Dear design team,

We sell to builders' merchants and joiners, and want our own folding attic ladder, built into an insulated ceiling hatch. Householders use it a few times a month to reach storage. We expect to sell 20,000 a year, all of one size. It belongs in the middle of the market: solid, but not a luxury item.

It goes into the standard ceiling opening of 700 x 1200 mm, in rooms 2700 mm from floor to ceiling. Finished floors are up to 15 mm out either way, and the fitter must be able to correct for that. The ladder's feet must land within 1.5 m of the back edge of the opening. Many roofs are low, so nothing may stand more than 600 mm above the ceiling when the hatch is shut. Two fitters lift the unit overhead, so please keep it to 32 kg.

It must carry a 150 kg person and meet EN 14975. We want half that load again in hand before anything bends for good. Steps should be even and no more than 260 mm apart, with treads at least 70 mm deep and 320 mm clear between the sides.

Someone 1.6 m tall must be able to open and shut it alone from the floor, with no more than 80 N of pull or push. The hatch must not slam, up or down. People will tug at it before releasing the catch, so the catch has to stand 200 N.

The room below is heated and the loft is not. It runs from -10 to +50 °C over the year. The hatch should keep the warmth in and stop draughts.

Regards,
Purchasing

The designer's answer:

**What the opening and the room dictate**

The opening is 700 x 1200. I make the frame 676 x 1175 outside, which leaves about 12 mm all round for packing. Its 18 mm boards leave 640 x 1139 inside, and the hatch is 633 x 1133.

The slope comes next. At 60 degrees a 2700 mm room needs about 2700/tan 60 = 1560 mm of floor, over the limit. At 75 degrees each step moves the climber forward only about 60 mm. I take 68 degrees: a 250 mm pitch along the stile gives a rise of 232 mm and 94 mm forward. The toes land about 1.28 m from the opening's back edge.

The stiles then total 2910 mm. Two sections would be 1455 mm each, longer than the hatch. Four would fit, but add another pair of joints. Three fit: 1000, 1000 and 910 mm. The upper joint pivots on the stiles' front edge and the lower one on the back edge, so the sections fold in a zigzag. Folded, they stand about 320 mm above the hatch's underside.

**Stiles and treads**

The climber is 1500 N. Square to the ladder that is 1500 x cos 68 = 562 N, or 281 N a stile. The longest span, from stay to floor, is 1.94 m, so the moment is 281 x 1.94/4 = 136 N m. A 21 x 82 spruce stile cut by a tread mortise has a section modulus of about 17,400 mm³, which gives 8 MPa. Aluminium would be lighter, but at this stress timber does the job and takes glued joints.

The treads are pine, 82 x 28, spanning 358 mm. A central 1500 N gives 134 N m and about 13 MPa. Their tenons go into blind mortises 14.5 mm deep, so 6.5 mm of stile stays whole outside.

**Joints that pivot on an edge**

A strap running straight along the stile from an edge pivot would have no wood under its bolts. I lean the straps 30 degrees, which brings the bolts inboard. At the lower joint, 136 N m over 84 mm pulls about 1.6 kN in each strap. The first bolt takes roughly 1.4 kN. It screws into a 9 x 18 sleeve nut, which bears on the spruce at about 9 MPa. The bolt draws the sleeve against the steel strap, so drying wood doesn't loosen the clamp.

With the feet on the floor, weight keeps the lower joint shut. The upper joint can open at the back, so a clip on the left stile hooks it closed.

**Hanging the hatch**

The hatch pivots 7 mm below its underside. Every point of its hinge edge then lies above the pivot and moves away from the frame end from the first degree. A pivot half way up the hatch's thickness would drive the lower corner into the frame across a 3 mm gap.

Two folding stays stop the hatch at 68 degrees, with a bend of just under 3 degrees left at the knee so that they refold the right way. They are cranked, because the frame is 240 mm wider inside than the ladder. A climber level with their lower ends stands 492 mm out from the hatch pivot, while the stays pull 415 mm from it. With nothing on the feet, each stay takes 1500 x 492/415/2 = 890 N. The weakest section is at the lower link's knee hole, 5 mm off the line of pull, where 13.8 x 3 mm of steel is left: 890 x 5/20.7 = 215 MPa, plus 21 MPa of tension, in S355 steel. Half the load again makes that 236 x 1.5 = 354 MPa, right at yield, so the lower links must be wider or thicker at the knee. Each upper pivot slides in a slot. Its bolt's square neck meets the slot's round ends after 6 mm either way, which moves the feet by 6 x 1200/415 = 17 mm.

**Balancing it so that it can't slam**

Hatch and folded ladder weigh an estimated 18.9 kg and need about 106 N m to hold them level. Gas struts would change force by about 20% between -10 and +50 °C. That is 20 N m, too much for a fine balance. I use two extension springs of 3.6 mm wire, 30 mm outside, with 105 coils, at 0.89 N/mm. Each hooks on a post 225 mm above the pivot. Shut, it pulls 230 N on a 217 mm arm; open, 395 N on 70 mm. The pair therefore gives 100 N m shut and 55 N m open. I estimate the remainder at -6 N m shut, +4 N m half way and -10 N m open. The hatch sinks ajar, floats, and stays down under its own weight. It won't shut itself; the user pushes it home. Three hook holes in each bracket trim the balance.

**Hatch panel and catch**

The panel is a spruce border and two battens between 3 mm fibreboard skins, filled with 30 mm polystyrene foam. The battens put timber under the bracket screws. The rim squeezes a hollow EPDM bulb by 2 mm, and 2 mm further the hatch's upper face meets the keeper as a hard stop.

A pole with a hook turns a hub through 50 degrees, and a pin on the hub draws the bolt 8.9 mm. The bolt lies 6 mm on its keeper. A 200 N tug at the bolt's tip, 12 mm from the case, gives 2400/149 = 16 MPa in its ribs, which acetal carries. The pole's lower end hangs about 1.54 m above the floor.

**Making it**

At 20,000 a year, with two or four of most steel pieces in each ladder, blanking and progressive dies pay. The sheet fittings are 3 mm S355, the outer straps 4 mm, all zinc plated, and where they are bent the inside radius is one thickness. Timber is planed stock, crosscut, routed and drilled. The small plastic parts are injection moulded with draft: nylon for the lock's case and floor, glass-filled nylon for hub and pole hook, acetal for the bolt, polypropylene for the feet. Screws, M6 bolts, tee nuts, sleeve nuts and washers are bought.

**Putting it together**

The frame is glued and screwed, then takes its nuts, seals, keeper and stay plates. The riveted hatch hinges and spring posts follow. The panel is glued up, fitted with lock and brackets, slid between the hinge leaves and screwed. The stays are hung. The treads are glued between the stiles, the sections joined, and the ladder bolted to its brackets and stays. Clip, wires and springs go on next. The trims wait until the frame is in the ceiling.

**Check against the brief**

- Opening: met, 676 x 1175, or about 678 x 1176 over the nut flanges.
- Floor correction: met, 17 mm either way for the 15 asked. Slots 4 mm shorter would give only 12 mm.
- Landing: met, 1.28 m against 1.5 m.
- Height above the ceiling: met, about 530 mm of the 600 allowed. The stays' folded knees set this, not the ladder.
- Mass: estimated at 28.7 kg with the pole, against 32 kg; to be weighed.
- Steps: 232 mm between treads, limit 260, met. The lowest tread is only 118 mm above the floor, so the first step is not even with the rest: missed there. The twelve treads must share the climb, (118 + 11 x 232)/12 = about 222 mm each, which alters the stiles' lengths; whether the longer bottom section still folds clear of the hatch must be checked.
- Treads: met, 82 mm deep (at least 70), of which 66 mm is flat, and 358 mm clear (at least 320).
- 150 kg and EN 14975: the stile and tread sums hold for 1500 N with the feet on the floor, but the joints are unproven until their bolts move (below). The standard's own test loads have still to be worked through; then to be tested.
- Half the load again: still open. With nothing on the feet, the stays have nothing to spare (above). With the feet on the floor, and in 3 mm steel, one corner of the outer strap's joggle would start to yield at 1.2 times the load. The outer straps are therefore 4 mm thick, for 1.2 x 4/3 = 1.6 times, and have longer rivets than the other hinges. That is a thin margin on an estimate, and the straps must still change shape (below), so a sample must be loaded to 1.5 times.
- Hand force: estimated at up to 66 N on the pole, nearly all of it to squeeze the seal; to be tested, as is the push that folds the sections up by hand.
- No slamming: not shown yet. Shut, the balance leaves 6 N m in 106 on an estimated weight: 6% more doubles it, 6% less cancels it, and a hook hole trims only 4. The parts must be weighed and the balance worked out again with the changes, and tested.
- 200 N tug: the bolt holds by calculation; to be tested as a unit.
- Reach: met for the pole, whose end hangs 1.54 m up. The upper joint is about 1.8 m up, so folding the sections is to be tested with a 1.6 m user.
- Warmth and draughts: foam fills only 63% of the hatch's area, so I expect about 1.4 W/m²K; to be tested. The brief names no figure, so purchasing must say whether that is enough.
- Temperature range: to be tested on seal and plastics.
- Price: not costed.

Three weak spots remain besides the lower links. The feet must stand on the floor: with them hanging, weight on the ninth tread swings the bottom section back about the lower joint, and I expect an upper strap to yield before the full 1500 N. The lower joint has no catch, and a hard backward pull from the lowest treads could open it. It must get one across its front, and catch, straps and stays must hold a climber until the ladder sags onto the floor; that load has to be worked out. Its first bolt sits 33 mm from the stile's end, closer than timber rules ask, so that joint needs proving on a sample. The straps must be longer and lean less, with each bolt the 80 mm from the end and 27 mm (three sleeve widths) from the edge that those rules ask, and below the joint past the ninth tread's tenon, which lies there. The upper joint has the same straps and distances, and must change likewise; stays and clip turn on its bolts, and the springs' brackets stand close above them, so the places and sums of all these have to be worked out again.

The model that follows doesn't yet have the lower joint's catch, the longer straps with all that hangs on them, the stronger lower links, or the even tread spacing. I'm holding its release for all of them, the tread spacing included, because it moves the joints.

design.py (build123d, millimetres) builds the pieces and their assembly, and ends with product, the parts list, where each made piece names the folder of its shop programs. Its other words: bodies: what moves as one, the first standing still; joins: how the copies of a body hold; joints: a tree, each at 0 in the pose drawn; after: joints that move first; holds_by: the pair that keeps a setting, or hand, or load; stops: copies that meet at the end of a range; loops: pins that close a linkage; followers: pushed along until they touch; springs: their two ends; order: each copy with the way it comes from, and how far; show: about six seconds of the product at work; stands: false if it is held, hung or bolted down; mounted: what a wall, door or bench holds; beside: lies by the product; bends: pressed aside as the other moves; carries: the load of its use; yearly: how many are made in a year; spec: the ratings, loads, sizes and flows of such a product; turn: leaves its place by turning; tolerances: datums, sizes and fits that matter, by piece. Part 1 of 2:

FILE: design.py
"""Folding timber loft ladder on an insulated hatch, drawn open with its feet on the floor."""
from math import acos, asin, cos, degrees, radians, sin, tan

from build123d import *


LEFT, RIGHT = 1, -1  # as the climber sees them: the sign of y
HANDS = {"left": LEFT, "right": RIGHT}
CEILING, SLOPE = 2700, 68

# Steel fittings and fasteners
STEEL, BEND_R, PLAY = 3, 3, 0.5
ROOT = BEND_R + STEEL  # where a square bend ends
BOLT_HOLE, SCREW_HOLE, TNUT_D, WASHER_T = 6.6, 5.5, 7.5, 1.6
# In the stiles each bolt draws a sleeve nut against the back of its fitting: the clamp is steel on steel, and the wood bears on the whole sleeve.
SLEEVE_D, SLEEVE_HOLE, SLEEVE_L, SLEEVE_HEAD, SLEEVE_SEAT = 9, 8.9, 18, 17, 17.5
BOLT_L = {"Bolt": 20, "Plate bolt": 16, "Stay bolt": 30, "Post bolt": 35}  # M6
PILOT_D, PILOT_DEEP = 3.2, 25  # for the 5 mm wood screws
SMALL_PILOT_D, SMALL_PILOT_DEEP, SMALL_HOLE, SMALL_HEAD = 2.9, 29, 4.5, 8  # for the 4 mm wood screws
RIVET_D, RIVET_SHOULDER, RIVET_HEAD, RIVET_UPSET, RIVET_HEAD_H = 6.2, 8, 12, 9, 2.4  # as set
PIVOT_HOLE, RIVET_PLAY = RIVET_SHOULDER + 0.2, 2 * PLAY  # the turning leaf floats on the shoulder, as far either way
BUSH_D, BUSH_NECK, BUSH_BORE, BUSH_ROUND, BUSH_PLAY = 14, 9, 6.4, 0.4, 0.7
STAY_BUSH, SPRING_POST = (5, STEEL + BUSH_PLAY), (16, 6)  # lengths of body and neck; each is clamped on steel
STAY_HOLE = BUSH_NECK + 0.2

# Frame: x = 0 is the inner face of the hinge end, z = 0 the ceiling; its outer faces lie in the ceiling
FRAME_L, FRAME_W, FRAME_H, BOARD = 1175, 676, 140, 18  # for a 700 x 1200 ceiling opening
INSIDE_L, INSIDE_Y = FRAME_L - 2 * BOARD, FRAME_W / 2 - BOARD
CORNER_REBATE, CORNER_SCREWS = 6, (40, 110)
CORNER_XS, END_BOARD_Y = (BOARD / 2, -INSIDE_L - BOARD / 2), INSIDE_Y + CORNER_REBATE
FIXING_D, FIXING_Z, SIDE_FIXINGS, END_FIXINGS = 5, 50, (-120, -720, -1020), (-150, 150)
TRIM_W, TRIM_T, TRIM_MARGIN = 58, 8, 4
SEAL_OUT, SEAL_D, SEAL_BACK, SEAL_WALL, SEAL_SQUEEZE = 11.5, 10, 6, 0.8, 2  # the section
GROOVE_W, GROOVE_DEEP, SEAL_FOOT, SEAL_STOP = 4, 6, 5.5, -114

# Hatch: x = 0 is its hinge edge, z = 0 its underside, which shuts flush with the trim
END_GAP, SIDE_GAP = 3, STEEL + PLAY
HATCH_L, HATCH_Y, HATCH_T, SKIN = INSIDE_L - 2 * END_GAP, INSIDE_Y - SIDE_GAP, 36, 3
RIM_W, RIM_T = 15, 22
CORE_T, STEP = HATCH_T - 2 * SKIN, HATCH_T - SKIN - RIM_T
RAIL_W, HINGE_RAIL_W, LOCK_RAIL_W, BATTEN_W, LAP = 52, 45, 80, 80, 10
GLUE_GAP, SEAT_R = 0.2, 3  # play and corner radius of housings and mortises
SKIN_PLAY = 1  # round all that passes the inner skin
CORE_Y = HATCH_Y - RAIL_W
SEAL_Z, HINGE_SEAL_Z = (z - TRIM_T + SEAL_D / 2 - SEAL_SQUEEZE for z in (RIM_T, HATCH_T + STEEL))  # on the rim, and on the hinge leaves

# Hatch hinge
PIVOT_X, PIVOT_Z, KNUCKLE_R = -8, -7, 10  # on the hatch
PIVOT = (PIVOT_X - END_GAP, PIVOT_Z - TRIM_T)  # in the frame
POST, PLATE_BOLTS = (2, 210), ((-95, 55), (-25, 50), (-22, 120))  # the spring's post stands on a horn above the frame
HORN = (POST[0] - 15, POST[1])
PLATE_CORNERS = [PIVOT, (PIVOT[0], FRAME_H + 5), POST, HORN, PLATE_BOLTS[0]]  # the centres of its rounded corners
RECESS_CORNERS = [PIVOT, (BOARD, PIVOT[1]), (BOARD, POST[1]), HORN, PLATE_BOLTS[0]]
LEAF_SCREWS, LEAF_Y, LEAF_W, LEAF_END, LEAF_RIB, LEAF_EAR = (-35, -60, -85), 286, 46, -100, 23, (22, -32)
LEAF_TONGUE = 9  # fills the side gap up to the seal's end

# Seals: length, and which of the two ends are mitred. They step up over the hinge leaves, and a slit of 0.5 stays open at each step
SEALS = {"side": (INSIDE_L + SEAL_STOP, (True, False)), "end": (2 * INSIDE_Y, (True, True)),
         "heel": (2 * (HATCH_Y - PLAY), (False, False)), "hinge": (END_GAP - LEAF_END, (False, False))}

# Ladder, in the hatch's coordinates; a stile has x = 0 at its upper end, z = 0 at its back edge
LADDER_W, STILE_T, STILE_D, STILE_R, STAND_OFF, LADDER_TOP = 400, 21, 82, 2, 30, -18
STILE_L = {"top": 1000, "middle": 1000, "bottom": 910}
STILE_X = {"top": LADDER_TOP, "middle": LADDER_TOP - STILE_L["top"], "bottom": LADDER_TOP - STILE_L["top"] - STILE_L["middle"]}
OUTER_Y, INNER_Y, BACK_Z = LADDER_W / 2, LADDER_W / 2 - STILE_T, HATCH_T + STAND_OFF
TREAD_D, TREAD_T, TREAD_R, TREAD_FIRST, TREAD_PITCH, TREADS = 82, 28, 8, 70, 250, 4
TREAD_X = [-TREAD_FIRST - i * TREAD_PITCH for i in range(TREADS)]
SHOULDER_BAND = 0.3  # plus or minus, on each shoulder of a tread: they set the width of its section, and are cut in one set-up
GRIP_XS, GRIP_DEEP = (-15, 0, 15), 1.5  # anti-slip vee grooves
TENON_W, TENON_T, TENON_L, TENON_LEAD, TENON_RELIEF = 56, 22, 14, 1.5, 5  # barefaced, in a blind mortise
MORTISE_L, MORTISE_W, MORTISE_DEEP = TENON_W + 2 * SEAT_R, TENON_T + GLUE_GAP, TENON_L + PLAY
FOOT_WALL, FOOT_SOCKET, FOOT_TOE_R = 3, 22, 12
FOOT_RIBS, FOOT_RIB_T, FOOT_WELL, FOOT_PLAY, DRAFT = (-22, 20), 2, 10, 0.6, 0.6

# Section hinges: the upper one pivots on the front edge, the lower one on the back edge
STRAP_W, STRAP_BOLTS, STRAP_ANGLE, STRAP_JOGGLE = 26, (38, 122), 30, (23, 28)
OUTER_STRAP_T = 4  # the joggle bends under load, so it is thicker than the other fittings
RIVET_ROOM = 7  # the stiles' corners are cut off under the rivets
EYE_RELIEF, EYE_RELIEF_DEEP = STRAP_W / 2 + 1, 1.5  # from the pivot: the lower stile is let back where the inner strap's eye sweeps over it
FOOT_ROOM = 2  # the lower pivot stands back, so that the feet fold past the middle stiles
FOLDS = [("top", "middle", STILE_D, -1), ("middle", "bottom", -FOOT_ROOM, 1)]  # sections, the pivot's z, the way the straps lean

# Brackets and springs
BRACKET_XS, BRACKET_W, BRACKET_FOOT, BRACKET_BOLT_Z = (-140, -840), 45, 42, 19  # along and across the top stile
BRACKET_SCREW_OUT, BRACKET_SCREWS, BRACKET_R, BRACKET_LAP = 18, (-14.5, 14.5), 6, 38
HOOK_HOLE, HOOK_HOLE_XS, HOOK_HOLE_Z = 7, (-12.5, 0, 12.5), 18  # each hole further sets the balance by 4 N m
WIRE_D, WIRE_L, HOOK_R, HOOK_TAIL = 4.5, 185, 7, 12
# The springs pull 230 N shut and 395 N open, and their arm falls from 217 to 70. Against the weight of hatch and folded ladder
# that leaves -6 N m shut, +4 N m half way and -10 N m open: the hatch sinks ajar, floats, and over the last 15 degrees stays down by itself.
SPRING_D, SPRING_WIRE, SPRING_COILS = 30, 3.6, 105
SPRING_PITCH, SPRING_HOOK = 3.8, 22  # open-wound, so without initial tension; the hooks are wound smaller than the body
SPRING_FREE = SPRING_COILS * SPRING_PITCH + 2 * SPRING_HOOK

# Stays
ANCHOR, ANCHOR_BOLTS, ANCHOR_W = (-419, 80), (-28, 28), 26
ANCHOR_SET = 8  # the bolt's square neck stops 2 short of this, which moves the feet by 17 each way
ANCHOR_POCKET_W, ANCHOR_POCKET_DEEP = 20, 4  # for the head of the pivot's bolt
LINK_W, UPPER_L, LOWER_L, LOWER_CRANK = 20, 479, 475, 45
UPPER_FLATS, LOWER_FLATS = (25, 20), (55, 60)
LIP_X, LIP_H, LIP_Y = 45, 9, 18  # the knee's stop
LOWER_Y = OUTER_Y + STEEL + STAY_BUSH[0] + PLAY / 2  # the links' inner faces
KNEE_Y = LOWER_Y + LOWER_CRANK + STEEL + PLAY
UPPER_CRANK = INSIDE_Y - STEEL - STAY_BUSH[0] - PLAY / 2 - STEEL - KNEE_Y

# Clip: on the left stiles, it hooks the back of the upper joint shut
CLIP_W, CLIP_HEAD_R, CLIP_NOTCH, CLIP_CORNER_R = 22, 19, BUSH_NECK + 0.6, 3

# Lock: x = 0 is the hub's axis, z = 0 the hatch's inner face
LOCK_X, CASE_L, CASE_W, CASE_H, CASE_WALL, FLOOR_H = -HATCH_L + 50, 46, 31, 16, 2, 5
CASE_BASE_W, CASE_BASE_T, CASE_BASE_R, LOCK_PILOT_D, LOCK_PILOT_DEEP, LOCK_HOLE, LOCK_HEAD = 54, 3, 6, 2.5, 20, 3.8, 7
LOCK_SCREW_XS, LOCK_SCREW_YS, LOCK_BOSS = (-13, 13), (-21, 21), 8
STUD_D, STUD_HOLE, STUD_HEAD, STUD_HEAD_H, STUD_XS = 3, 3.2, 5, 1.6, (3, 0)  # as staked; one is offset, so that the floor fits one way only
LOCK_SCREWS, LOCK_STUDS = [(x, y) for x in LOCK_SCREW_XS for y in LOCK_SCREW_YS], list(zip(STUD_XS, LOCK_SCREW_YS))
HUB_D, HUB_FLANGE, HUB_WALL, HUB_HOLE = 20, 30, 2.5, 20.5
EYE_W, EYE_T, EYE_H, EYE_HOLE = 18.5, 4, 22, 11  # it takes any loft hook
EYE_Z = EYE_W / 2 - EYE_H - HATCH_T
CRANK_R, CRANK_PIN, CRANK_SWING = 10.5, 5, 50
STROKE = 2 * CRANK_R * sin(radians(CRANK_SWING / 2))
SLIDE_PLAY, BOLT_T, BOLT_RIB, NOSE_W, NOSE_X, BEVEL_L, SEAT_X = 0.25, 3, 2, 12, -35, 7.5, -7
LOCK_SPRING_D, LOCK_SPRING_WIRE, LOCK_SPRING_COILS, LOCK_SPRING_FREE = 7.5, 0.7, 12, 35
CASE_END, FLANGE_T, BOLT_TRAVEL = CASE_L / 2 - CASE_WALL, FLOOR_H - CASE_WALL - SLIDE_PLAY, STROKE + SLIDE_PLAY
KEEPER_W, KEEPER_OUT, KEEPER_H, KEEPER_BOLTS, KEEPER_BOLT_Z = 56, 24, 40, (-16, 16), 28
KEEPER_HOLE = 8  # under large washers, so that the keeper is set by 1 each way
KEEPER_Z = HATCH_T - TRIM_T + FLOOR_H - STEEL  # it reaches over the inner skin, and is the hatch's hard stop 2 past shut

# Pole, which lies on the floor: y = 0 is the mouth of its hook's socket
POLE_AT, POLE_D, POLE_L, POLE_SCREW_Y, POLE_PILOT_DEEP = (-80, 450), 22, 1100, 16, 16
SOCKET_D, SOCKET_BORE, SOCKET_DEEP, SOCKET_FLOOR = 27, 22.8, 32, 2.5
CROOK_Y, CROOK_R, CROOK_ARC, CROOK_W, CROOK_T = 56, 10, 160, 7, 6  # the crook carries the hand's twist against the lock's stops, and passes the eye

# Places worked out from the sizes
FRAME = Pos(0, 0, CEILING)
HATCH = FRAME * Pos(PIVOT[0], 0, PIVOT[1]) * Rot(0, -SLOPE, 0) * Pos(-PIVOT_X, 0, -PIVOT_Z)
SECTION = {name: HATCH * Pos(x, 0, BACK_Z) for name, x in STILE_X.items()}
LOCK = HATCH * Pos(LOCK_X, 0, HATCH_T)
CASE = LOCK * Pos(0, 0, FLOOR_H)


def point(place, *xyz):
    return (place * Pos(*xyz)).position


def strap_way(along, lean):
    return Vector(along * cos(radians(STRAP_ANGLE)), 0, lean * sin(radians(STRAP_ANGLE)))


def hinged_ends(section):
    """x and z of each pivot on a stile, and the way its strap runs."""
    return [(x, z, strap_way(along, lean)) for upper, lower, z, lean in FOLDS
            for name, x, along in ((upper, -STILE_L[upper], 1), (lower, 0, -1)) if name == section]


def eye_reliefs(section):
    """x and z of the corners of the relief at a stile's upper end, which lies under the outer strap."""
    along, across = EYE_RELIEF / sin(radians(STRAP_ANGLE)), EYE_RELIEF / cos(radians(STRAP_ANGLE))
    return [[(0, z), (-along, z), (0, z + lean * across)] for _, lower, z, lean in FOLDS if lower == section]


def strap_bolts(section):
    return [(x + way.X * reach, z + way.Z * reach) for x, z, way in hinged_ends(section) for reach in STRAP_BOLTS]


(STAY_X, STAY_Z), (CLIP_X, CLIP_Z) = strap_bolts("top")  # stay and clip turn on the bolts of the top strap
CATCH = (strap_bolts("middle")[0][0], CLIP_Z)  # the clip's stud on the middle stile
CLIP_L = CLIP_X + STILE_L["top"] - CATCH[0]
CLIP_SWING = degrees(asin((CLIP_Z + STAND_OFF - CLIP_HEAD_R) / CLIP_L))  # back, until it lies on the hatch


def stile_bolts(section, hand):
    """x and z of all the bolts in a stile."""
    brackets = [(x, BRACKET_BOLT_Z) for x in BRACKET_XS if section == "top"]
    return strap_bolts(section) + brackets + ([CATCH] if (section, hand) == ("middle", LEFT) else [])


STAY_TOP, STAY_FOOT = point(FRAME, ANCHOR[0], 0, ANCHOR[1]), point(SECTION["top"], STAY_X, 0, STAY_Z)
STAY_SPAN = (STAY_FOOT - STAY_TOP).length
STAY_LEAN = degrees(acos((UPPER_L**2 + STAY_SPAN**2 - LOWER_L**2) / (2 * UPPER_L * STAY_SPAN)))
KNEE = STAY_TOP + (STAY_FOOT - STAY_TOP).normalized().rotate(Axis.Y, STAY_LEAN) * UPPER_L
KNEE_BEND = (KNEE - STAY_TOP).get_angle(STAY_FOOT - KNEE)  # kept by the lip, so that the stay refolds forward
SOLE_DROP = point(SECTION["bottom"], -STILE_L["bottom"], 0, STILE_D / 2).Z
BATTEN_XS = [LADDER_TOP + x for x in BRACKET_XS]
BAYS = [(-HINGE_RAIL_W, BATTEN_XS[0] + BATTEN_W / 2), (BATTEN_XS[0] - BATTEN_W / 2, BATTEN_XS[1] + BATTEN_W / 2),
        (BATTEN_XS[1] - BATTEN_W / 2, LOCK_RAIL_W - HATCH_L)]
MEMBERS = list(zip([0, *[bay[1] for bay in BAYS]], [*[bay[0] for bay in BAYS], -HATCH_L]))  # the cross members lie between the bays
BATTEN_SCREWS = [(x, hand * (OUTER_Y + BRACKET_SCREW_OUT)) for hand in (LEFT, RIGHT) for x in BRACKET_SCREWS]
HATCH_SCREWS = [(x, hand * LEAF_Y) for hand in (LEFT, RIGHT) for x in LEAF_SCREWS] + [(at + x, y) for at in BATTEN_XS for x, y in BATTEN_SCREWS]
STAY_PLATE_BOLTS = [(ANCHOR[0], ANCHOR[1] + z) for z in ANCHOR_BOLTS]
SIDE_BOLTS = [*PLATE_BOLTS, *STAY_PLATE_BOLTS]


def spring_line(hand):
    """Where the wire bears in its bracket, and the spring's two ends."""
    hook = point(HATCH, BATTEN_XS[1] + HOOK_HOLE_XS[1] + HOOK_HOLE / 2 - PLAY, hand * (OUTER_Y + STEEL / 2), HATCH_T + HOOK_HOLE_Z)
    post = point(FRAME, POST[0], hand * (INSIDE_Y - SPRING_POST[0] - SPRING_POST[1] / 2), POST[1])
    way, half = (post - hook).normalized(), SPRING_WIRE / 2 + 0.1
    return hook, hook + way * (WIRE_L - half), post + way * (BUSH_NECK / 2 + half)


SPRING_L = (spring_line(LEFT)[2] - spring_line(LEFT)[1]).length
LOCK_SPRING_L = CASE_END - SEAT_X


# ---------------------------------------------------------------- shared shapes

def outline(corners):
    """A polygon from corners (x, y) or (x, y, radius)."""
    with BuildSketch() as sketch:
        Polygon(*[corner[:2] for corner in corners], align=None)
        for x, y, *radius in corners:
            if radius:
                fillet(sketch.vertices().sort_by_distance((x, y, 0))[0], radius[0])
    return sketch.sketch


def grown(centres, radius):
    """A polygon with rounded corners about these centres."""
    with BuildSketch() as sketch:
        Polygon(*centres, align=None)
        offset(amount=radius)
    return sketch.sketch


def handed(part, hand):
    return part if hand == LEFT else part.mirror(Plane.XZ)


def pierced(shape, holes):
    """A flat shape less its holes (x, y, d)."""
    with BuildSketch() as sketch:
        add(shape)
        for x, y, d in holes:
            with Locations((x, y)):
                Circle(d / 2, mode=Mode.SUBTRACT)
    return sketch.sketch


def obround(length, width):
    with BuildSketch() as sketch:
        with Locations((length / 2, 0)):
            SlotCenterToCenter(length, width)
    return sketch.sketch


def flat_plate(shape, holes):
    with BuildPart() as plate:
        extrude(pierced(shape, holes), STEEL, dir=(0, 0, 1))
    return plate.part


def bent_strip(path, plan, holes, thick=STEEL):
    """Steel strip bent along a centre line in x and z, and cut to a plan."""
    with BuildPart() as strip:
        with BuildSketch(Plane.XZ):
            with BuildLine():
                FilletPolyline(*path, radius=max(BEND_R, thick) + thick / 2)
            trace(line_width=thick)
        extrude(amount=LINK_W, both=True)
        extrude(pierced(plan, holes), 2 * LOWER_CRANK, both=True, mode=Mode.INTERSECT)
    return strip.part


def bent_angle(foot, foot_holes, leg, leg_holes, span):
    """A foot (x, y) on z = 0, a leg (z, y) on x = 0, and the square bend that spans two values of y."""
    with BuildPart() as angle:
        add(flat_plate(foot, foot_holes))
        add(Pos(STEEL, 0, 0) * Rot(0, -90, 0) * flat_plate(leg, leg_holes))
        with BuildSketch(Plane.XZ.offset(-span[1])):
            with Locations((ROOT, ROOT)):
                Circle(ROOT)
                Circle(BEND_R, mode=Mode.SUBTRACT)
            Rectangle(ROOT, ROOT, align=Align.MIN, mode=Mode.INTERSECT)
        extrude(amount=span[1] - span[0])
    return angle.part


def turned(corners):
    """A round piece about z from the corners (r, z) of its half section."""
    with BuildPart() as part:
        with BuildSketch(Plane.XZ):
            add(outline(corners))
        revolve(axis=Axis.Z)
    return part.part


# ---------------------------------------------------------------- frame

def make_frame_side(hand):
    """The inner face lies on y = 0."""
    with BuildPart() as side:
        with Locations((BOARD, 0, 0)):
            Box(FRAME_L, BOARD, FRAME_H, align=(Align.MAX, Align.MIN, Align.MIN))
        with BuildSketch(Plane.XZ):  # rebates for the end boards
            with Locations((BOARD / 2, FRAME_H / 2), (-INSIDE_L - BOARD / 2, FRAME_H / 2)):
                Rectangle(BOARD, FRAME_H)
        extrude(amount=-CORNER_REBATE, mode=Mode.SUBTRACT)
        with BuildSketch(Plane.XZ):  # seal groove
            with Locations((-INSIDE_L / 2, SEAL_Z)):
                Rectangle(INSIDE_L, GROOVE_W)
        extrude(amount=-GROOVE_DEEP, mode=Mode.SUBTRACT)
        with BuildSketch(Plane.XZ):  # the hinge plate is let in flush
            add(grown(RECESS_CORNERS, KNUCKLE_R + PLAY))
        extrude(amount=-STEEL, mode=Mode.SUBTRACT)
        with BuildSketch(Plane.XZ):
            with Locations(ANCHOR):
                SlotCenterToCenter(2 * ANCHOR_SET, ANCHOR_POCKET_W, rotation=90)
        extrude(amount=-ANCHOR_POCKET_DEEP, mode=Mode.SUBTRACT)
        with Locations(Plane.XZ):
            with Locations(*SIDE_BOLTS):
                Hole(TNUT_D / 2)
            with Locations(*[(x, FIXING_Z) for x in SIDE_FIXINGS]):
                Hole(FIXING_D / 2)
        with Locations(Plane.XZ.offset(-BOARD).rotated((0, 0, 180))):
            with Locations(*[(-x, z) for x in CORNER_XS for z in CORNER_SCREWS]):
                CounterSinkHole(SMALL_HOLE / 2, SMALL_HEAD / 2, counter_sink_angle=90)
    return handed(side.part, hand)


def make_frame_end(keeper):
    """The inner face lies on x = 0."""
    with BuildPart() as end:
        Box(BOARD, 2 * END_BOARD_Y, FRAME_H, align=(Align.MIN, Align.CENTER, Align.MIN))
        with Locations((0, 0, SEAL_Z)):
            Box(2 * GROOVE_DEEP, 2 * END_BOARD_Y, GROOVE_W, mode=Mode.SUBTRACT)
        with Locations(Plane.YZ):
            with Locations(*[(y, FIXING_Z) for y in END_FIXINGS]):
                Hole(FIXING_D / 2)
            if keeper:
                with Locations(*[(y, KEEPER_Z + KEEPER_BOLT_Z) for y in KEEPER_BOLTS]):
                    Hole(TNUT_D / 2)
        with Locations(*[Plane((BOARD / 2, hand * END_BOARD_Y, z), z_dir=(0, hand, 0)) for hand in (LEFT, RIGHT) for z in CORNER_SCREWS]):
            Hole(SMALL_PILOT_D / 2, SMALL_PILOT_DEEP)
    return end.part

def make_trim(opening):
    """Mitred; the inner edge lies on y = 0."""
    half = opening / 2 + TRIM_MARGIN
    with BuildPart() as trim:
        with BuildSketch():
            Polygon((-half, 0), (half, 0), (half + TRIM_W, TRIM_W), (-half - TRIM_W, TRIM_W), align=None)
        extrude(amount=-TRIM_T)
    return trim.part


def seal_section(kind):
    """A hollow bulb with a foot for the groove; x = 0 is the frame's face. The hinge seal has no foot, and is stuck on."""
    centre = SEAL_OUT - SEAL_D / 2
    with BuildSketch() as section:
        Rectangle(centre, SEAL_BACK, align=(Align.MIN, Align.CENTER))
        if kind != "hinge":
            Rectangle(SEAL_FOOT, GROOVE_W, align=(Align.MAX, Align.CENTER))
        with Locations((centre, 0)):
            Circle(SEAL_D / 2)
            Circle(SEAL_D / 2 - SEAL_WALL, mode=Mode.SUBTRACT)
    return section.sketch


def make_seal(kind):
    length, mitres = SEALS[kind]
    with BuildPart() as seal:
        with BuildSketch(Plane.YZ):
            add(seal_section(kind))
        extrude(amount=length, both=True)
        for end, mitred in zip((-1, 1), mitres):
            split(bisect_by=Plane((end * length / 2, 0, 0), z_dir=(-end, -mitred, 0)))
    return seal.part

# ---------------------------------------------------------------- hatch

def make_outer_skin():
    with BuildPart() as skin:
        Box(HATCH_L, 2 * HATCH_Y, SKIN, align=(Align.MAX, Align.CENTER, Align.MIN))
        with Locations((LOCK_X, 0)):
            Hole(HUB_HOLE / 2)
    return skin.part


INNER_SKIN_HOLES = [(x, y, d + 2 * SKIN_PLAY) for d, places in ((HUB_HOLE, [(LOCK_X, 0)]), (SCREW_HOLE, HATCH_SCREWS), (LOCK_HOLE, [(LOCK_X + x, y) for x, y in LOCK_SCREWS]))
                    for x, y in places]


def make_inner_skin():
    with BuildPart() as skin:
        with Locations((-RIM_W, 0)):
            Box(HATCH_L - 2 * RIM_W, 2 * (HATCH_Y - RIM_W), SKIN, align=(Align.MAX, Align.CENTER, Align.MIN))
        for x, y, d in INNER_SKIN_HOLES:
            with Locations((x, y)):
                Hole(d / 2)
    return skin.part


def make_side_rail(hand):
    """Rebated outside for the seal; inside, a housing places each cross member. The outer edge lies on y = 0."""
    with BuildPart() as rail:
        Box(HATCH_L, RAIL_W, CORE_T - STEP, align=(Align.MAX, Align.MAX, Align.MIN))
        with Locations((-RIM_W, -RIM_W, 0)):
            Box(HATCH_L - 2 * RIM_W, RAIL_W - RIM_W, CORE_T, align=(Align.MAX, Align.MAX, Align.MIN))
        with BuildSketch(Plane.XY.offset(CORE_T)):
            for start, end in MEMBERS:
                with Locations(((start + end) / 2, -RAIL_W)):
                    RectangleRounded(start - end + GLUE_GAP, 2 * (LAP + SEAT_R), SEAT_R)
        extrude(amount=-STEP, mode=Mode.SUBTRACT)
        with Locations(*[(x, LEAF_Y - HATCH_Y, CORE_T) for x in LEAF_SCREWS]):
            Hole(PILOT_D / 2, PILOT_DEEP)
    return handed(rail.part, hand)


def cross_member(width, rim):
    """Its ends lap into the side rails' housings; it reaches from x = 0 to width, with the rim's rebate at x = 0."""
    with BuildPart() as member:
        Box(width, 2 * CORE_Y, CORE_T - STEP, align=(Align.MIN, Align.CENTER, Align.MIN))
        with Locations((width, 0, CORE_T)):
            Box(width - rim, 2 * (CORE_Y + LAP), STEP, align=(Align.MAX, Align.CENTER, Align.MAX))
    return member.part


def make_hinge_rail():
    return cross_member(HINGE_RAIL_W, RIM_W)


def make_lock_rail():
    with BuildPart() as rail:
        add(cross_member(LOCK_RAIL_W, RIM_W))
        with Locations((HATCH_L + LOCK_X, 0, CORE_T)):
            Hole(HUB_HOLE / 2)
            with Locations(*LOCK_SCREWS):
                Hole(LOCK_PILOT_D / 2, LOCK_PILOT_DEEP)
    return rail.part


def make_batten():
    with BuildPart() as batten:
        add(cross_member(BATTEN_W, 0))
        with Locations(*[(BATTEN_W / 2 + x, y, CORE_T) for x, y in BATTEN_SCREWS]):
            Hole(PILOT_D / 2, PILOT_DEEP)
    return batten.part


def make_core(bay):
    with BuildPart() as core:
        Box(bay[0] - bay[1], 2 * CORE_Y, CORE_T, align=(Align.MAX, Align.CENTER, Align.MIN))
    return core.part


HINGE_PLATE_HOLES = [(*PIVOT, RIVET_D), *[(x, z, BOLT_HOLE) for x, z in (POST, *PLATE_BOLTS)]]


def make_hinge_plate():
    return flat_plate(grown(PLATE_CORNERS, KNUCKLE_R), HINGE_PLATE_HOLES)


def leaf_flats(hand):
    """The flange on the hatch's face and the cheek at its side, each measured from their outer corner."""
    screw, drop = HATCH_Y + STEEL - LEAF_Y, HATCH_T + STEEL - PIVOT_Z
    heel, pivot, ear, end, tip = (-hand * x for x in (PIVOT_X + KNUCKLE_R, PIVOT_X, LEAF_EAR[1], LEAF_END, LEAF_END - LEAF_TONGUE))
    flange = outline([(ROOT, heel), (ROOT, end), (LEAF_W, end, KNUCKLE_R), (LEAF_W, heel, KNUCKLE_R)])
    with BuildSketch() as cheek:
        add(grown([(0, pivot), (drop, pivot), (LEAF_EAR[0], ear), (0, ear + ear - pivot)], KNUCKLE_R))
        add(outline([(0, pivot), (0, end), (ROOT + STEEL, end), (HATCH_T + STEEL - RIM_T, tip, BEND_R), (LEAF_RIB, tip, BEND_R), (LEAF_RIB, pivot)]))
        split(bisect_by=Plane.YZ.offset(ROOT))
    return flange, [(screw, -hand * x, SCREW_HOLE) for x in LEAF_SCREWS], cheek.sketch, [(drop, pivot, PIVOT_HOLE)], sorted((end, heel))


def make_hinge_leaf(hand):
    return bent_angle(*leaf_flats(hand))


# ---------------------------------------------------------------- ladder

def tread_places():
    return [Pos(x, 0, STILE_D / 2) * Rot(0, SLOPE, 0) for x in TREAD_X]


def make_stile(section, hand):
    """The inner face lies on y = 0."""
    with BuildPart() as stile:
        with BuildSketch(Plane.YZ):
            RectangleRounded(STILE_T, STILE_D, STILE_R, align=Align.MIN)
        extrude(amount=-STILE_L[section])
        with BuildSketch(*[Plane(place * Plane.XZ.location) for place in tread_places()]):
            with Locations((0, (MORTISE_W - TREAD_T) / 2)):
                RectangleRounded(MORTISE_L, MORTISE_W, SEAT_R)
        extrude(amount=-MORTISE_DEEP, mode=Mode.SUBTRACT)
        with BuildSketch(Plane.XZ):
            with Locations(*[(x, max(z, 0)) for x, z, _ in hinged_ends(section)]):
                RegularPolygon(RIVET_ROOM, 4)
        extrude(amount=-STILE_T, mode=Mode.SUBTRACT)
        for corners in eye_reliefs(section):
            with BuildSketch(Plane.XZ.offset(-STILE_T)):
                Polygon(*corners, align=None)
            extrude(amount=EYE_RELIEF_DEEP, both=True, mode=Mode.SUBTRACT)
        with Locations(Plane.XZ):
            with Locations(*stile_bolts(section, hand)):
                CounterBoreHole(SLEEVE_HOLE / 2, SLEEVE_SEAT / 2, STILE_T - SLEEVE_L, STILE_T)
        if section == "bottom":
            with Locations(Plane((-STILE_L[section], STILE_T / 2, STILE_D / 2), z_dir=(-1, 0, 0))):
                Hole(SMALL_PILOT_D / 2, SMALL_PILOT_DEEP)
    return handed(stile.part, hand)


def make_tread():
    """Its underside runs on into the tenons, and bears on the mortises' floors."""
    end, cheek = INNER_Y + TENON_L, TENON_T - TREAD_T / 2
    with BuildPart() as tread:
        with BuildSketch(Plane.XZ):
            RectangleRounded(TREAD_D, TREAD_T, TREAD_R)
            with Locations(*[(x, TREAD_T / 2) for x in GRIP_XS]):
                RegularPolygon(GRIP_DEEP, 4, mode=Mode.SUBTRACT)
        extrude(amount=end, both=True)
        with BuildSketch():  # side shoulders, relieved so that they seat
            Rectangle(TREAD_D, 2 * INNER_Y)
            Rectangle(TENON_W, 2 * end)
            with GridLocations(TENON_W, 2 * (INNER_Y + TENON_RELIEF), 2, 2):
                Circle(TENON_RELIEF, mode=Mode.SUBTRACT)
        extrude(amount=TREAD_T, both=True, mode=Mode.INTERSECT)
        with BuildSketch(Plane.YZ):  # cheeks, with a lead-in
            Polygon((INNER_Y, cheek), (end - TENON_LEAD, cheek), (end, cheek - TENON_LEAD), (end, TREAD_T), (INNER_Y, TREAD_T), align=None)
            mirror(about=Plane.YZ)
        extrude(amount=TREAD_D, both=True, mode=Mode.SUBTRACT)
    return tread.part


def foot_body(wall):
    """The shoe's outside, or with no wall its inside: z runs up the stile from its end, x toward its back."""
    with BuildPart() as body:
        with BuildSketch(Plane.XY.offset(FOOT_SOCKET)):
            RectangleRounded(STILE_D + 2 * wall + FOOT_PLAY, STILE_T + 2 * wall + FOOT_PLAY, STILE_R + wall)
        extrude(amount=-3 * FOOT_SOCKET, taper=DRAFT)
        toe, sole = -STILE_D / 2 * sin(radians(SLOPE)) - wall - PLAY, FOOT_WALL - wall - SOLE_DROP
        with BuildSketch(Plane.XZ.rotated((0, SLOPE - 90, 0))):  # level sole and upright toe
            add(outline([(toe, sole, FOOT_TOE_R - FOOT_WALL + wall), (STILE_D, sole), (STILE_D, STILE_D), (toe, STILE_D)]))
        extrude(amount=STILE_T, both=True, mode=Mode.INTERSECT)
    return body.part


def make_foot():
    with BuildPart() as foot:
        add(foot_body(FOOT_WALL))
        add(foot_body(0), mode=Mode.SUBTRACT)
        with BuildSketch():  # the stile stands on two ribs and the screw's well
            Circle(FOOT_WELL / 2 + FOOT_RIB_T)
            with Locations(*[(x, 0) for x in FOOT_RIBS]):
                Rectangle(FOOT_RIB_T, STILE_T + FOOT_WALL)
        extrude(amount=-2 * FOOT_SOCKET, taper=-DRAFT)
        add(foot_body(FOOT_WALL), mode=Mode.INTERSECT)
        with BuildSketch(Plane.XY.offset(-FOOT_WALL)):
            Circle(FOOT_WELL / 2)
        extrude(amount=-2 * FOOT_SOCKET, taper=-DRAFT, mode=Mode.SUBTRACT)
        with Locations(Pos(0, 0, -FOOT_WALL) * Rot(180, 0, 0)):
            CounterSinkHole(SMALL_HOLE / 2, SMALL_HEAD / 2, FOOT_WALL, 90)
    return foot.part


def strap_holes(pivot_hole):
    return [(0, 0, pivot_hole), *[(x, 0, BOLT_HOLE) for x in STRAP_BOLTS]]


def make_inner_strap():
    return flat_plate(obround(STRAP_BOLTS[1], STRAP_W), strap_holes(RIVET_D))


def outer_strap_shape():
    """x = 0 is the pivot, where the strap is joggled over the inner one."""
    mid, lift, reach = OUTER_STRAP_T / 2, STEEL + PLAY, STRAP_BOLTS[1]
    path = [(-STRAP_W / 2, lift + mid), (STRAP_JOGGLE[0], lift + mid), (STRAP_JOGGLE[1], mid), (reach + STRAP_W / 2, mid)]
    return path, obround(reach, STRAP_W), strap_holes(PIVOT_HOLE)


def make_outer_strap():
    return bent_strip(*outer_strap_shape(), OUTER_STRAP_T)


def clip_shape():
    """x = 0 is the pivot. The notch is an arc about it, so that the load cannot swing the clip open."""
    with BuildSketch() as clip:
        add(obround(CLIP_L, CLIP_W))
        with Locations((CLIP_L, 0)):
            Circle(CLIP_HEAD_R)
        split(bisect_by=Plane.XZ.offset(-CLIP_W / 2))
        with BuildLine(mode=Mode.PRIVATE) as way:
            CenterArc((0, 0), CLIP_L, degrees((CLIP_NOTCH - BUSH_NECK) / 2 / CLIP_L), CLIP_SWING)
        SlotArc(way.edge(), CLIP_NOTCH, mode=Mode.SUBTRACT)
        fillet(clip.vertices().filter_by(lambda v: v.X > CLIP_L / 2 and abs(abs(v.Y) - CLIP_W / 2) < 0.01), CLIP_CORNER_R)
    return clip.sketch, [(0, 0, STAY_HOLE)]


def make_clip():
    return flat_plate(*clip_shape())


def bracket_flats():
    w, bolt, top = BRACKET_W / 2, STAND_OFF + BRACKET_BOLT_Z, STAND_OFF + BRACKET_LAP
    foot = outline([(ROOT, -w), (BRACKET_FOOT, -w, BRACKET_R), (BRACKET_FOOT, w, BRACKET_R), (ROOT, w)])
    leg = outline([(ROOT, -w), (top, -w, w - 1), (top, w, w - 1), (ROOT, w)])
    return (foot, [(BRACKET_SCREW_OUT, y, SCREW_HOLE) for y in BRACKET_SCREWS],
            leg, [(bolt, 0, BOLT_HOLE), *[(HOOK_HOLE_Z, y, HOOK_HOLE) for y in HOOK_HOLE_XS]], (-w, w))


def make_bracket():
    return bent_angle(*bracket_flats())


# ---------------------------------------------------------------- stays and springs

def lower_link_shape():
    """x = 0 is the pivot on the ladder."""
    mid = STEEL / 2
    path = [(-LINK_W / 2, mid), (LOWER_FLATS[0], mid), (LOWER_L - LOWER_FLATS[1], LOWER_CRANK + mid), (LOWER_L + LINK_W / 2, LOWER_CRANK + mid)]
    return path, obround(LOWER_L, LINK_W), [(0, 0, STAY_HOLE), (LOWER_L, 0, RIVET_D)]


def upper_link_shape(hand):
    """x = 0 is the knee; beyond it a lip is bent in, and meets the lower link's front edge."""
    mid, w = STEEL / 2, LINK_W / 2
    path = [(mid - LIP_X, -LIP_H), (mid - LIP_X, mid), (UPPER_FLATS[0], mid), (UPPER_L - UPPER_FLATS[1], UPPER_CRANK + mid), (UPPER_L + w, UPPER_CRANK + mid)]
    stop = w - (LIP_X - STEEL - BEND_R / 2) * tan(radians(KNEE_BEND))
    lobe = [(UPPER_FLATS[0] - 3, -w), (UPPER_FLATS[0] - 3, w), (w, w, 10), (-w, LIP_Y, 10), (-LIP_X, LIP_Y), (-LIP_X, stop), (11 - LIP_X, stop, 3), (-w, -w, 10)]
    with BuildSketch() as plan:
        add(obround(UPPER_L, LINK_W))
        add(outline([(x, -hand * y, *radius) for x, y, *radius in lobe]))
    return path, plan.sketch, [(0, 0, PIVOT_HOLE), (UPPER_L, 0, STAY_HOLE)]


def make_lower_link():
    return bent_strip(*lower_link_shape())


def make_upper_link(hand):
    return bent_strip(*upper_link_shape(hand))


def stay_plate_shape():
    """x = 0 is the middle of the pivot's slot."""
    with BuildSketch() as plate:
        SlotCenterToCenter(ANCHOR_BOLTS[1] - ANCHOR_BOLTS[0], ANCHOR_W)
        SlotCenterToCenter(2 * ANCHOR_SET, BOLT_HOLE, mode=Mode.SUBTRACT)
    return plate.sketch, [(x, 0, BOLT_HOLE) for x in ANCHOR_BOLTS]


def make_stay_plate():
    return flat_plate(*stay_plate_shape())


def bush(body, neck):
    r, n, bore = BUSH_D / 2, BUSH_NECK / 2, BUSH_BORE / 2
    return turned([(bore, 0), (r, 0, BUSH_ROUND), (r, body, BUSH_ROUND), (n, body), (n, body + neck), (bore, body + neck)])


def make_stay_bush():
    return bush(*STAY_BUSH)


def make_spring_post():
    return bush(*SPRING_POST)


def rivet_corners(leaf):
    """From the shoulder's end, which bears on the fixed leaf, to the top of the head."""
    shoulder = leaf + RIVET_PLAY
    return [(RIVET_SHOULDER / 2, 0), (RIVET_SHOULDER / 2, shoulder), (RIVET_HEAD / 2, shoulder), (RIVET_HEAD / 2, shoulder + RIVET_HEAD_H, 1.8), (0, shoulder + RIVET_HEAD_H)]


def make_rivet(leaf=STEEL):
    end = -STEEL - RIVET_HEAD_H
    return turned([(0, end), (RIVET_UPSET / 2, end, 1), (RIVET_UPSET / 2, -STEEL), (RIVET_D / 2, -STEEL), (RIVET_D / 2, 0), *rivet_corners(leaf)])


def make_spring_wire():
    """Its two hooks bear at x = 0 and x = WIRE_L."""
    a = HOOK_R - WIRE_D / 2
    b = WIRE_L - a
    with BuildPart() as wire:
        with BuildLine() as path:
            Line((a + HOOK_TAIL, -HOOK_R), (a, -HOOK_R))
            ThreePointArc((a, -HOOK_R), (a - HOOK_R, 0), (a, HOOK_R))
            Line((a, HOOK_R), (b, HOOK_R))
            ThreePointArc((b, HOOK_R), (b + HOOK_R, 0), (b, -HOOK_R))
            Line((b, -HOOK_R), (b - HOOK_TAIL, -HOOK_R))
        with BuildSketch(Plane((a + HOOK_TAIL, -HOOK_R, 0), z_dir=(-1, 0, 0))):
            Circle(WIRE_D / 2)
        sweep(path=path.line)
    return wire.part


def coil(outer, wire, length):
    return turned([(outer / 2 - wire, 0), (outer / 2, 0), (outer / 2, length), (outer / 2 - wire, length)])


def make_spring():
    return coil(SPRING_D, SPRING_WIRE, SPRING_L)


# ---------------------------------------------------------------- lock

def case_room():
    """The bolt's room, and the mouth that its nose passes."""
    with BuildPart() as room:
        with BuildSketch():
            RectangleRounded(2 * CASE_END, CASE_W - 2 * CASE_WALL, 1)
        extrude(amount=CASE_H - CASE_WALL, taper=DRAFT)
        with BuildSketch():
            Rectangle(CASE_L / 2 + CASE_WALL, NOSE_W + 4 * SLIDE_PLAY, align=(Align.MAX, Align.CENTER))
        extrude(amount=CASE_H - CASE_WALL, taper=DRAFT)
    return room.part


def case_body(stud_length):
    with BuildPart() as case:
        with BuildSketch():
            RectangleRounded(CASE_L, CASE_W, 3)
        extrude(amount=CASE_H, taper=DRAFT)
        fillet(case.faces().sort_by(Axis.Z)[-1].edges(), 1.5)
        with BuildSketch():
            RectangleRounded(CASE_L, CASE_BASE_W, CASE_BASE_R)
        extrude(amount=CASE_BASE_T)
        add(case_room(), mode=Mode.SUBTRACT)
        with Locations(*[(x, y, CASE_BASE_T) for x, y in LOCK_SCREWS]):
            CounterSinkHole(LOCK_HOLE / 2, LOCK_HEAD / 2, CASE_BASE_T, 90)
        with BuildSketch():
            with Locations(*LOCK_STUDS):
                Circle(STUD_D / 2)
        extrude(amount=-stud_length, taper=DRAFT)
    return case.part


def make_lock_case():
    """Its two studs place the floor and are heat-staked under it, which shuts bolt and spring in."""
    with BuildPart() as case:
        add(case_body(CASE_WALL))
        with Locations(*[(x, y, -CASE_WALL) for x, y in LOCK_STUDS]):
            Cylinder(STUD_HEAD / 2, STUD_HEAD_H, align=(Align.CENTER, Align.CENTER, Align.MAX))
    return case.part


def floor_room():
    """The room for the hub's flange, between the screws' bosses."""
    with BuildPart() as room:
        with BuildSketch():
            RectangleRounded(2 * CASE_END, CASE_BASE_W - 2 * CASE_WALL, CASE_BASE_R - CASE_WALL)
            with Locations(*LOCK_SCREWS):
                Circle(LOCK_BOSS / 2 + PLAY, mode=Mode.SUBTRACT)
        extrude(amount=FLOOR_H - CASE_WALL)
    return room.part

def make_lock_floor():
    """It shuts the case: the bolt slides on it, and beneath, the hub's flange bears on it when the pole pushes."""
    with BuildPart() as floor:
        with BuildSketch():
            RectangleRounded(CASE_L, CASE_BASE_W, CASE_BASE_R)
        extrude(amount=FLOOR_H, taper=DRAFT)
        add(floor_room(), mode=Mode.SUBTRACT)
        with BuildSketch():
            with Locations(*LOCK_SCREWS):
                Circle(LOCK_HOLE / 2)
            swing = CRANK_SWING - degrees(2 * PLAY / CRANK_R)
            with BuildLine(mode=Mode.PRIVATE) as way:  # the slot's ends stop the crank pin
                CenterArc((0, 0), CRANK_R, 90 - swing / 2, swing)
            SlotArc(way.edge(), CRANK_PIN + 2 * PLAY)
        extrude(amount=FLOOR_H, mode=Mode.SUBTRACT)
        with Locations(*[(x, y, FLOOR_H) for x, y in LOCK_STUDS]):
            CounterSinkHole(STUD_HOLE / 2, STUD_HOLE / 2 + PLAY, CASE_WALL, 90)
    return floor.part

def make_lock_bolt():
    """A plate whose notch is a stroke longer than the crank pin, so that it rides over the keeper without turning the hub.
    Two ribs form the nose, bevelled at 30 degrees, and guide the spring."""
    front, back, w, high = -CASE_END, CASE_END - BOLT_TRAVEL, CASE_W / 2 - CASE_WALL - SLIDE_PLAY, CASE_H - CASE_WALL - SLIDE_PLAY
    with BuildPart() as bolt:
        with BuildSketch():
            add(outline([(NOSE_X, -NOSE_W / 2), (front, -NOSE_W / 2), (front, -w, 1.5), (back, -w, 1.5), (back, w, 1.5), (front, w, 1.5), (front, NOSE_W / 2), (NOSE_X, NOSE_W / 2)]))
            with Locations((-STROKE - PLAY / 2, w)):
                RectangleRounded(STROKE + CRANK_PIN + PLAY, 2 * (w - PLAY) - NOSE_W, 2, mode=Mode.SUBTRACT)
        extrude(amount=BOLT_T)
        with BuildSketch(Plane.XY.offset(BOLT_T)):
            with Locations(*[(NOSE_X, y * (NOSE_W - BOLT_RIB) / 2) for y in (-1, 1)]):
                Rectangle(back - NOSE_X, BOLT_RIB, align=(Align.MIN, Align.CENTER))
            with Locations((SEAT_X - BOLT_RIB / 2, 0)):
                Rectangle(BOLT_RIB, NOSE_W)
        extrude(amount=high - BOLT_T, taper=DRAFT)
        with BuildSketch(Plane.XZ):
            Polygon((NOSE_X, 1), (NOSE_X + BEVEL_L, high), (NOSE_X, high), align=None)
        extrude(amount=NOSE_W, both=True, mode=Mode.SUBTRACT)
    return bolt.part


def hub_bore():
    with BuildPart() as bore:
        with BuildSketch(Plane.XY.offset(FLANGE_T)):
            Circle(HUB_D / 2 - HUB_WALL)
        extrude(amount=HUB_WALL - FLANGE_T - HATCH_T, taper=DRAFT)
    return bore.part


def make_lock_hub():
    """The pole hooks into its eye under the hatch: a twist draws the bolt, a pull opens the hatch, and the hook swivels as it tilts."""
    with BuildPart() as hub:
        with BuildSketch(Plane.XZ):
            add(outline([(-EYE_W / 2, -HATCH_T), (PLAY / 2 - EYE_W / 2, -HATCH_T - EYE_H, EYE_W / 2 - PLAY),
                         (EYE_W / 2 - PLAY / 2, -HATCH_T - EYE_H, EYE_W / 2 - PLAY), (EYE_W / 2, -HATCH_T)]))
            with Locations((0, EYE_Z)):
                Circle(EYE_HOLE / 2, mode=Mode.SUBTRACT)
        extrude(amount=EYE_T, both=True)
        with BuildSketch(Plane.XY.offset(-HATCH_T)):
            Rectangle(2 * EYE_W, EYE_T)
        extrude(amount=-2 * EYE_H, taper=DRAFT, mode=Mode.INTERSECT)
        with BuildSketch():
            Circle(HUB_D / 2)
        extrude(amount=-HATCH_T, taper=DRAFT)
        with BuildSketch(Plane.XY.offset(FLANGE_T)):
            Circle(HUB_FLANGE / 2)
        extrude(amount=-FLANGE_T, taper=DRAFT)
        add(hub_bore(), mode=Mode.SUBTRACT)
        with BuildSketch(Plane.XY.offset(FLANGE_T)):
            with Locations((0, CRANK_R)):
                Circle(CRANK_PIN / 2)
        extrude(amount=FLOOR_H + BOLT_T - FLANGE_T, taper=DRAFT)
    return hub.part


def make_lock_spring():
    return coil(LOCK_SPRING_D, LOCK_SPRING_WIRE, LOCK_SPRING_L)


def keeper_flats():
    w = KEEPER_W / 2
    foot = outline([(ROOT, -w), (KEEPER_OUT, -w, BEND_R), (KEEPER_OUT, w, BEND_R), (ROOT, w)])
    leg = outline([(ROOT, -w), (KEEPER_H, -w, BRACKET_R), (KEEPER_H, w, BRACKET_R), (ROOT, w)])
    return foot, [], leg, [(KEEPER_BOLT_Z, y, KEEPER_HOLE) for y in KEEPER_BOLTS], (-w, w)


def make_keeper():
    return bent_angle(*keeper_flats())


# ---------------------------------------------------------------- pole

def make_pole():
    with BuildPart() as pole:
        with BuildSketch(Plane.XZ.offset(-SOCKET_DEEP)):
            Circle(POLE_D / 2)
        extrude(amount=POLE_L)
        with Locations((0, POLE_SCREW_Y, POLE_D / 2)):
            Hole(LOCK_PILOT_D / 2, POLE_PILOT_DEEP)
    return pole.part


def socket_bore():
    with BuildPart() as bore:
        with BuildSketch(Plane.XZ):
            Circle(SOCKET_BORE / 2)
        extrude(amount=-SOCKET_DEEP, taper=DRAFT)
    return bore.part


def make_pole_hook():
    top = SOCKET_DEEP + SOCKET_FLOOR
    with BuildPart() as hook:
        with BuildSketch():
            add(outline([(0, 0), (SOCKET_D / 2, 0), (SOCKET_D / 2, top, SOCKET_FLOOR), (0, top + PLAY)]))
        revolve(axis=Axis.Y)
        with BuildSketch():
            with BuildLine(mode=Mode.PRIVATE) as way:
                CenterArc((0, CROOK_Y), CROOK_R, 0, CROOK_ARC)
            SlotArc(way.edge(), CROOK_W)
            inner, outer = CROOK_R - CROOK_W / 2, CROOK_R + CROOK_W / 2
            Polygon((0, SOCKET_DEEP), (outer, SOCKET_DEEP), (outer, CROOK_Y), (inner, CROOK_Y), (inner, CROOK_Y - CROOK_R), align=None)
        extrude(amount=CROOK_T / 2, both=True)
        add(socket_bore(), mode=Mode.SUBTRACT)
        with Locations((0, POLE_SCREW_Y, SOCKET_D / 2)):
            CounterSinkHole(LOCK_HOLE / 2, LOCK_HEAD / 2, SOCKET_D / 2, 90)
    return hook.part


# ---------------------------------------------------------------- bought parts

def make_button_screw(length):  # ISO 7380 M6
    with BuildPart() as screw:
        add(turned([(0, -length), (2.4, -length), (3, 0.6 - length), (3, 0), (5.25, 0), (5.25, 0.5), (4.4, 2, 4), (2.5, 3.3), (0, 3.3)]))
        with BuildSketch(Plane.XY.offset(3.3)):
            RegularPolygon(2, 6, major_radius=False)
        extrude(amount=-2.1, mode=Mode.SUBTRACT)
    return screw.part


def make_wood_screw(d, length):  # countersunk
    return turned([(0, -length), (0.15, -length), (d / 2, 1.2 * d - length), (d / 2, -d / 2), (d, 0), (0, 0)])


def make_pan_screw():  # DIN 7996 wood screw 5 x 30
    return turned([(0, -30), (0.2, -30), (2.5, -24), (2.5, 0), (5, 0), (5, 3.8, 2.5), (0, 3.8)])


def make_tee_nut():  # DIN 1624 M6 x 12; without its prongs
    return turned([(3, -12), (TNUT_D / 2, -12), (TNUT_D / 2, 0), (9.5, 0), (9.5, 1.2), (3, 1.2)])


def make_washer():  # ISO 7093 M6
    return turned([(3.2, 0), (9, 0), (9, WASHER_T), (3.2, WASHER_T)])


def make_sleeve_nut():  # M6; without the ribs on its sleeve
    return turned([(3, -SLEEVE_L), (SLEEVE_D / 2, -SLEEVE_L), (SLEEVE_D / 2, 0), (SLEEVE_HEAD / 2, 0), (SLEEVE_HEAD / 2, 2.5, 1), (3, 2.5)])


def make_anchor_bolt():  # ISO 8678 M6 x 25; its square neck runs in the stay plate's slot
    with BuildPart() as bolt:
        add(turned([(0, -25), (2.4, -25), (3, -24.4), (3, 0), (7, 0), (7, 0.6), (4, 3.4, 6), (0, 3.4)]))
        Box(6.2, 6.2, 2.6, align=(Align.CENTER, Align.CENTER, Align.MAX))
    return bolt.part


def make_lock_nut():  # ISO 7040 M6
    with BuildPart() as nut:
        with BuildSketch():
            RegularPolygon(5, 6, major_radius=False)
        extrude(amount=5.2)
        add(turned([(0, 5.2), (4.7, 5.2), (4, 7), (0, 7)]))
        Hole(3)
    return nut.part


def make_wave_washer():  # DIN 137 M10; 2 high when free, drawn flat
    return turned([(5.25, 0), (10, 0), (10, 0.5), (5.25, 0.5)])


# ---------------------------------------------------------------- assembly

def on_side(hand, x, y, z, facing=1, along=(1, 0, 0)):
    """A place at distance y from the middle, with its z pointing outward (facing 1) or inward (-1)."""
    return Plane((x, hand * y, z), x_dir=along, z_dir=(0, hand * facing, 0)).location


def along_line(start, end, hand):
    """A place with its x along the line and its y pointing outward."""
    way = (end - start).normalized()
    return Plane(start, x_dir=way, z_dir=way.cross(Vector(0, hand, 0))).location


BOTH = (LEFT, RIGHT)
UPPER_Y = KNEE_Y + UPPER_CRANK
LOCK_END = FRAME * Pos(-INSIDE_L, 0, 0)
FEET = [SECTION["bottom"] * Plane((-STILE_L["bottom"], hand * (INNER_Y + STILE_T / 2), STILE_D / 2), x_dir=(0, 0, -1), z_dir=(1, 0, 0)).location for hand in BOTH]
WIRES = [along_line(*spring_line(hand)[:2], hand) for hand in BOTH]
POLE = Pos(*POLE_AT, SOCKET_D / 2) * Rot(0, 0, -90) * Rot(degrees((SOCKET_D - POLE_D) / 2 / (POLE_L - SOCKET_DEEP)), 0, 0)
LOCK_SPRING = CASE * Pos(SEAT_X, 0, BOLT_T + LOCK_SPRING_D / 2 + SLIDE_PLAY) * Rot(0, 90, 0)

# Places of the fasteners, by what they hold
RIVETS = {"hatch": [FRAME * on_side(h, PIVOT[0], INSIDE_Y, PIVOT[1], -1) for h in BOTH],
          "knee": [on_side(h, KNEE.X, KNEE_Y - PLAY, KNEE.Z) for h in BOTH]}
STRAP_RIVETS = {upper: [SECTION[lower] * on_side(h, 0, OUTER_Y + STEEL, z) for h in BOTH] for upper, lower, z, _ in FOLDS}
CLIP_SEAT = SECTION["top"] * on_side(LEFT, CLIP_X, OUTER_Y + STEEL + WASHER_T, CLIP_Z, 1, (-1, 0, 0))  # on the washer under its pivot
BUSHES = {"anchor": [FRAME * on_side(h, ANCHOR[0], INSIDE_Y - STEEL, ANCHOR[1], -1) for h in BOTH],
          "stay": [SECTION["top"] * on_side(h, STAY_X, OUTER_Y + STEEL, STAY_Z) for h in BOTH],
          "catch": [SECTION["middle"] * on_side(LEFT, CATCH[0], OUTER_Y, CATCH[1])],
          "clip": [CLIP_SEAT * Pos(0, 0, sum(STAY_BUSH)) * Rot(180, 0, 0)]}
POSTS = [FRAME * on_side(h, POST[0], INSIDE_Y, POST[1], -1) for h in BOTH]
WASHERS = {**{name: [p * Pos(0, 0, sum(STAY_BUSH)) for p in BUSHES[name]] for name in ("anchor", "stay", "catch")},
           "clip": [CLIP_SEAT * Pos(0, 0, -WASHER_T)], "post": [p * Pos(0, 0, sum(SPRING_POST)) for p in POSTS],
           "keeper": [LOCK_END * Pos(STEEL, y, KEEPER_Z + KEEPER_BOLT_Z) * Rot(0, 90, 0) for y in KEEPER_BOLTS]}
ON_WASHERS = {name: [p * Pos(0, 0, WASHER_T) for p in places] for name, places in WASHERS.items()}
STAY_BOLTS = {"stay": ON_WASHERS["stay"], "catch": ON_WASHERS["catch"], "clip": [CLIP_SEAT * Pos(0, 0, sum(STAY_BUSH))]}
LOCK_NUTS = {"anchor": ON_WASHERS["anchor"], "post": [FRAME * on_side(h, POST[0], INSIDE_Y + STEEL, POST[1]) for h in BOTH]}
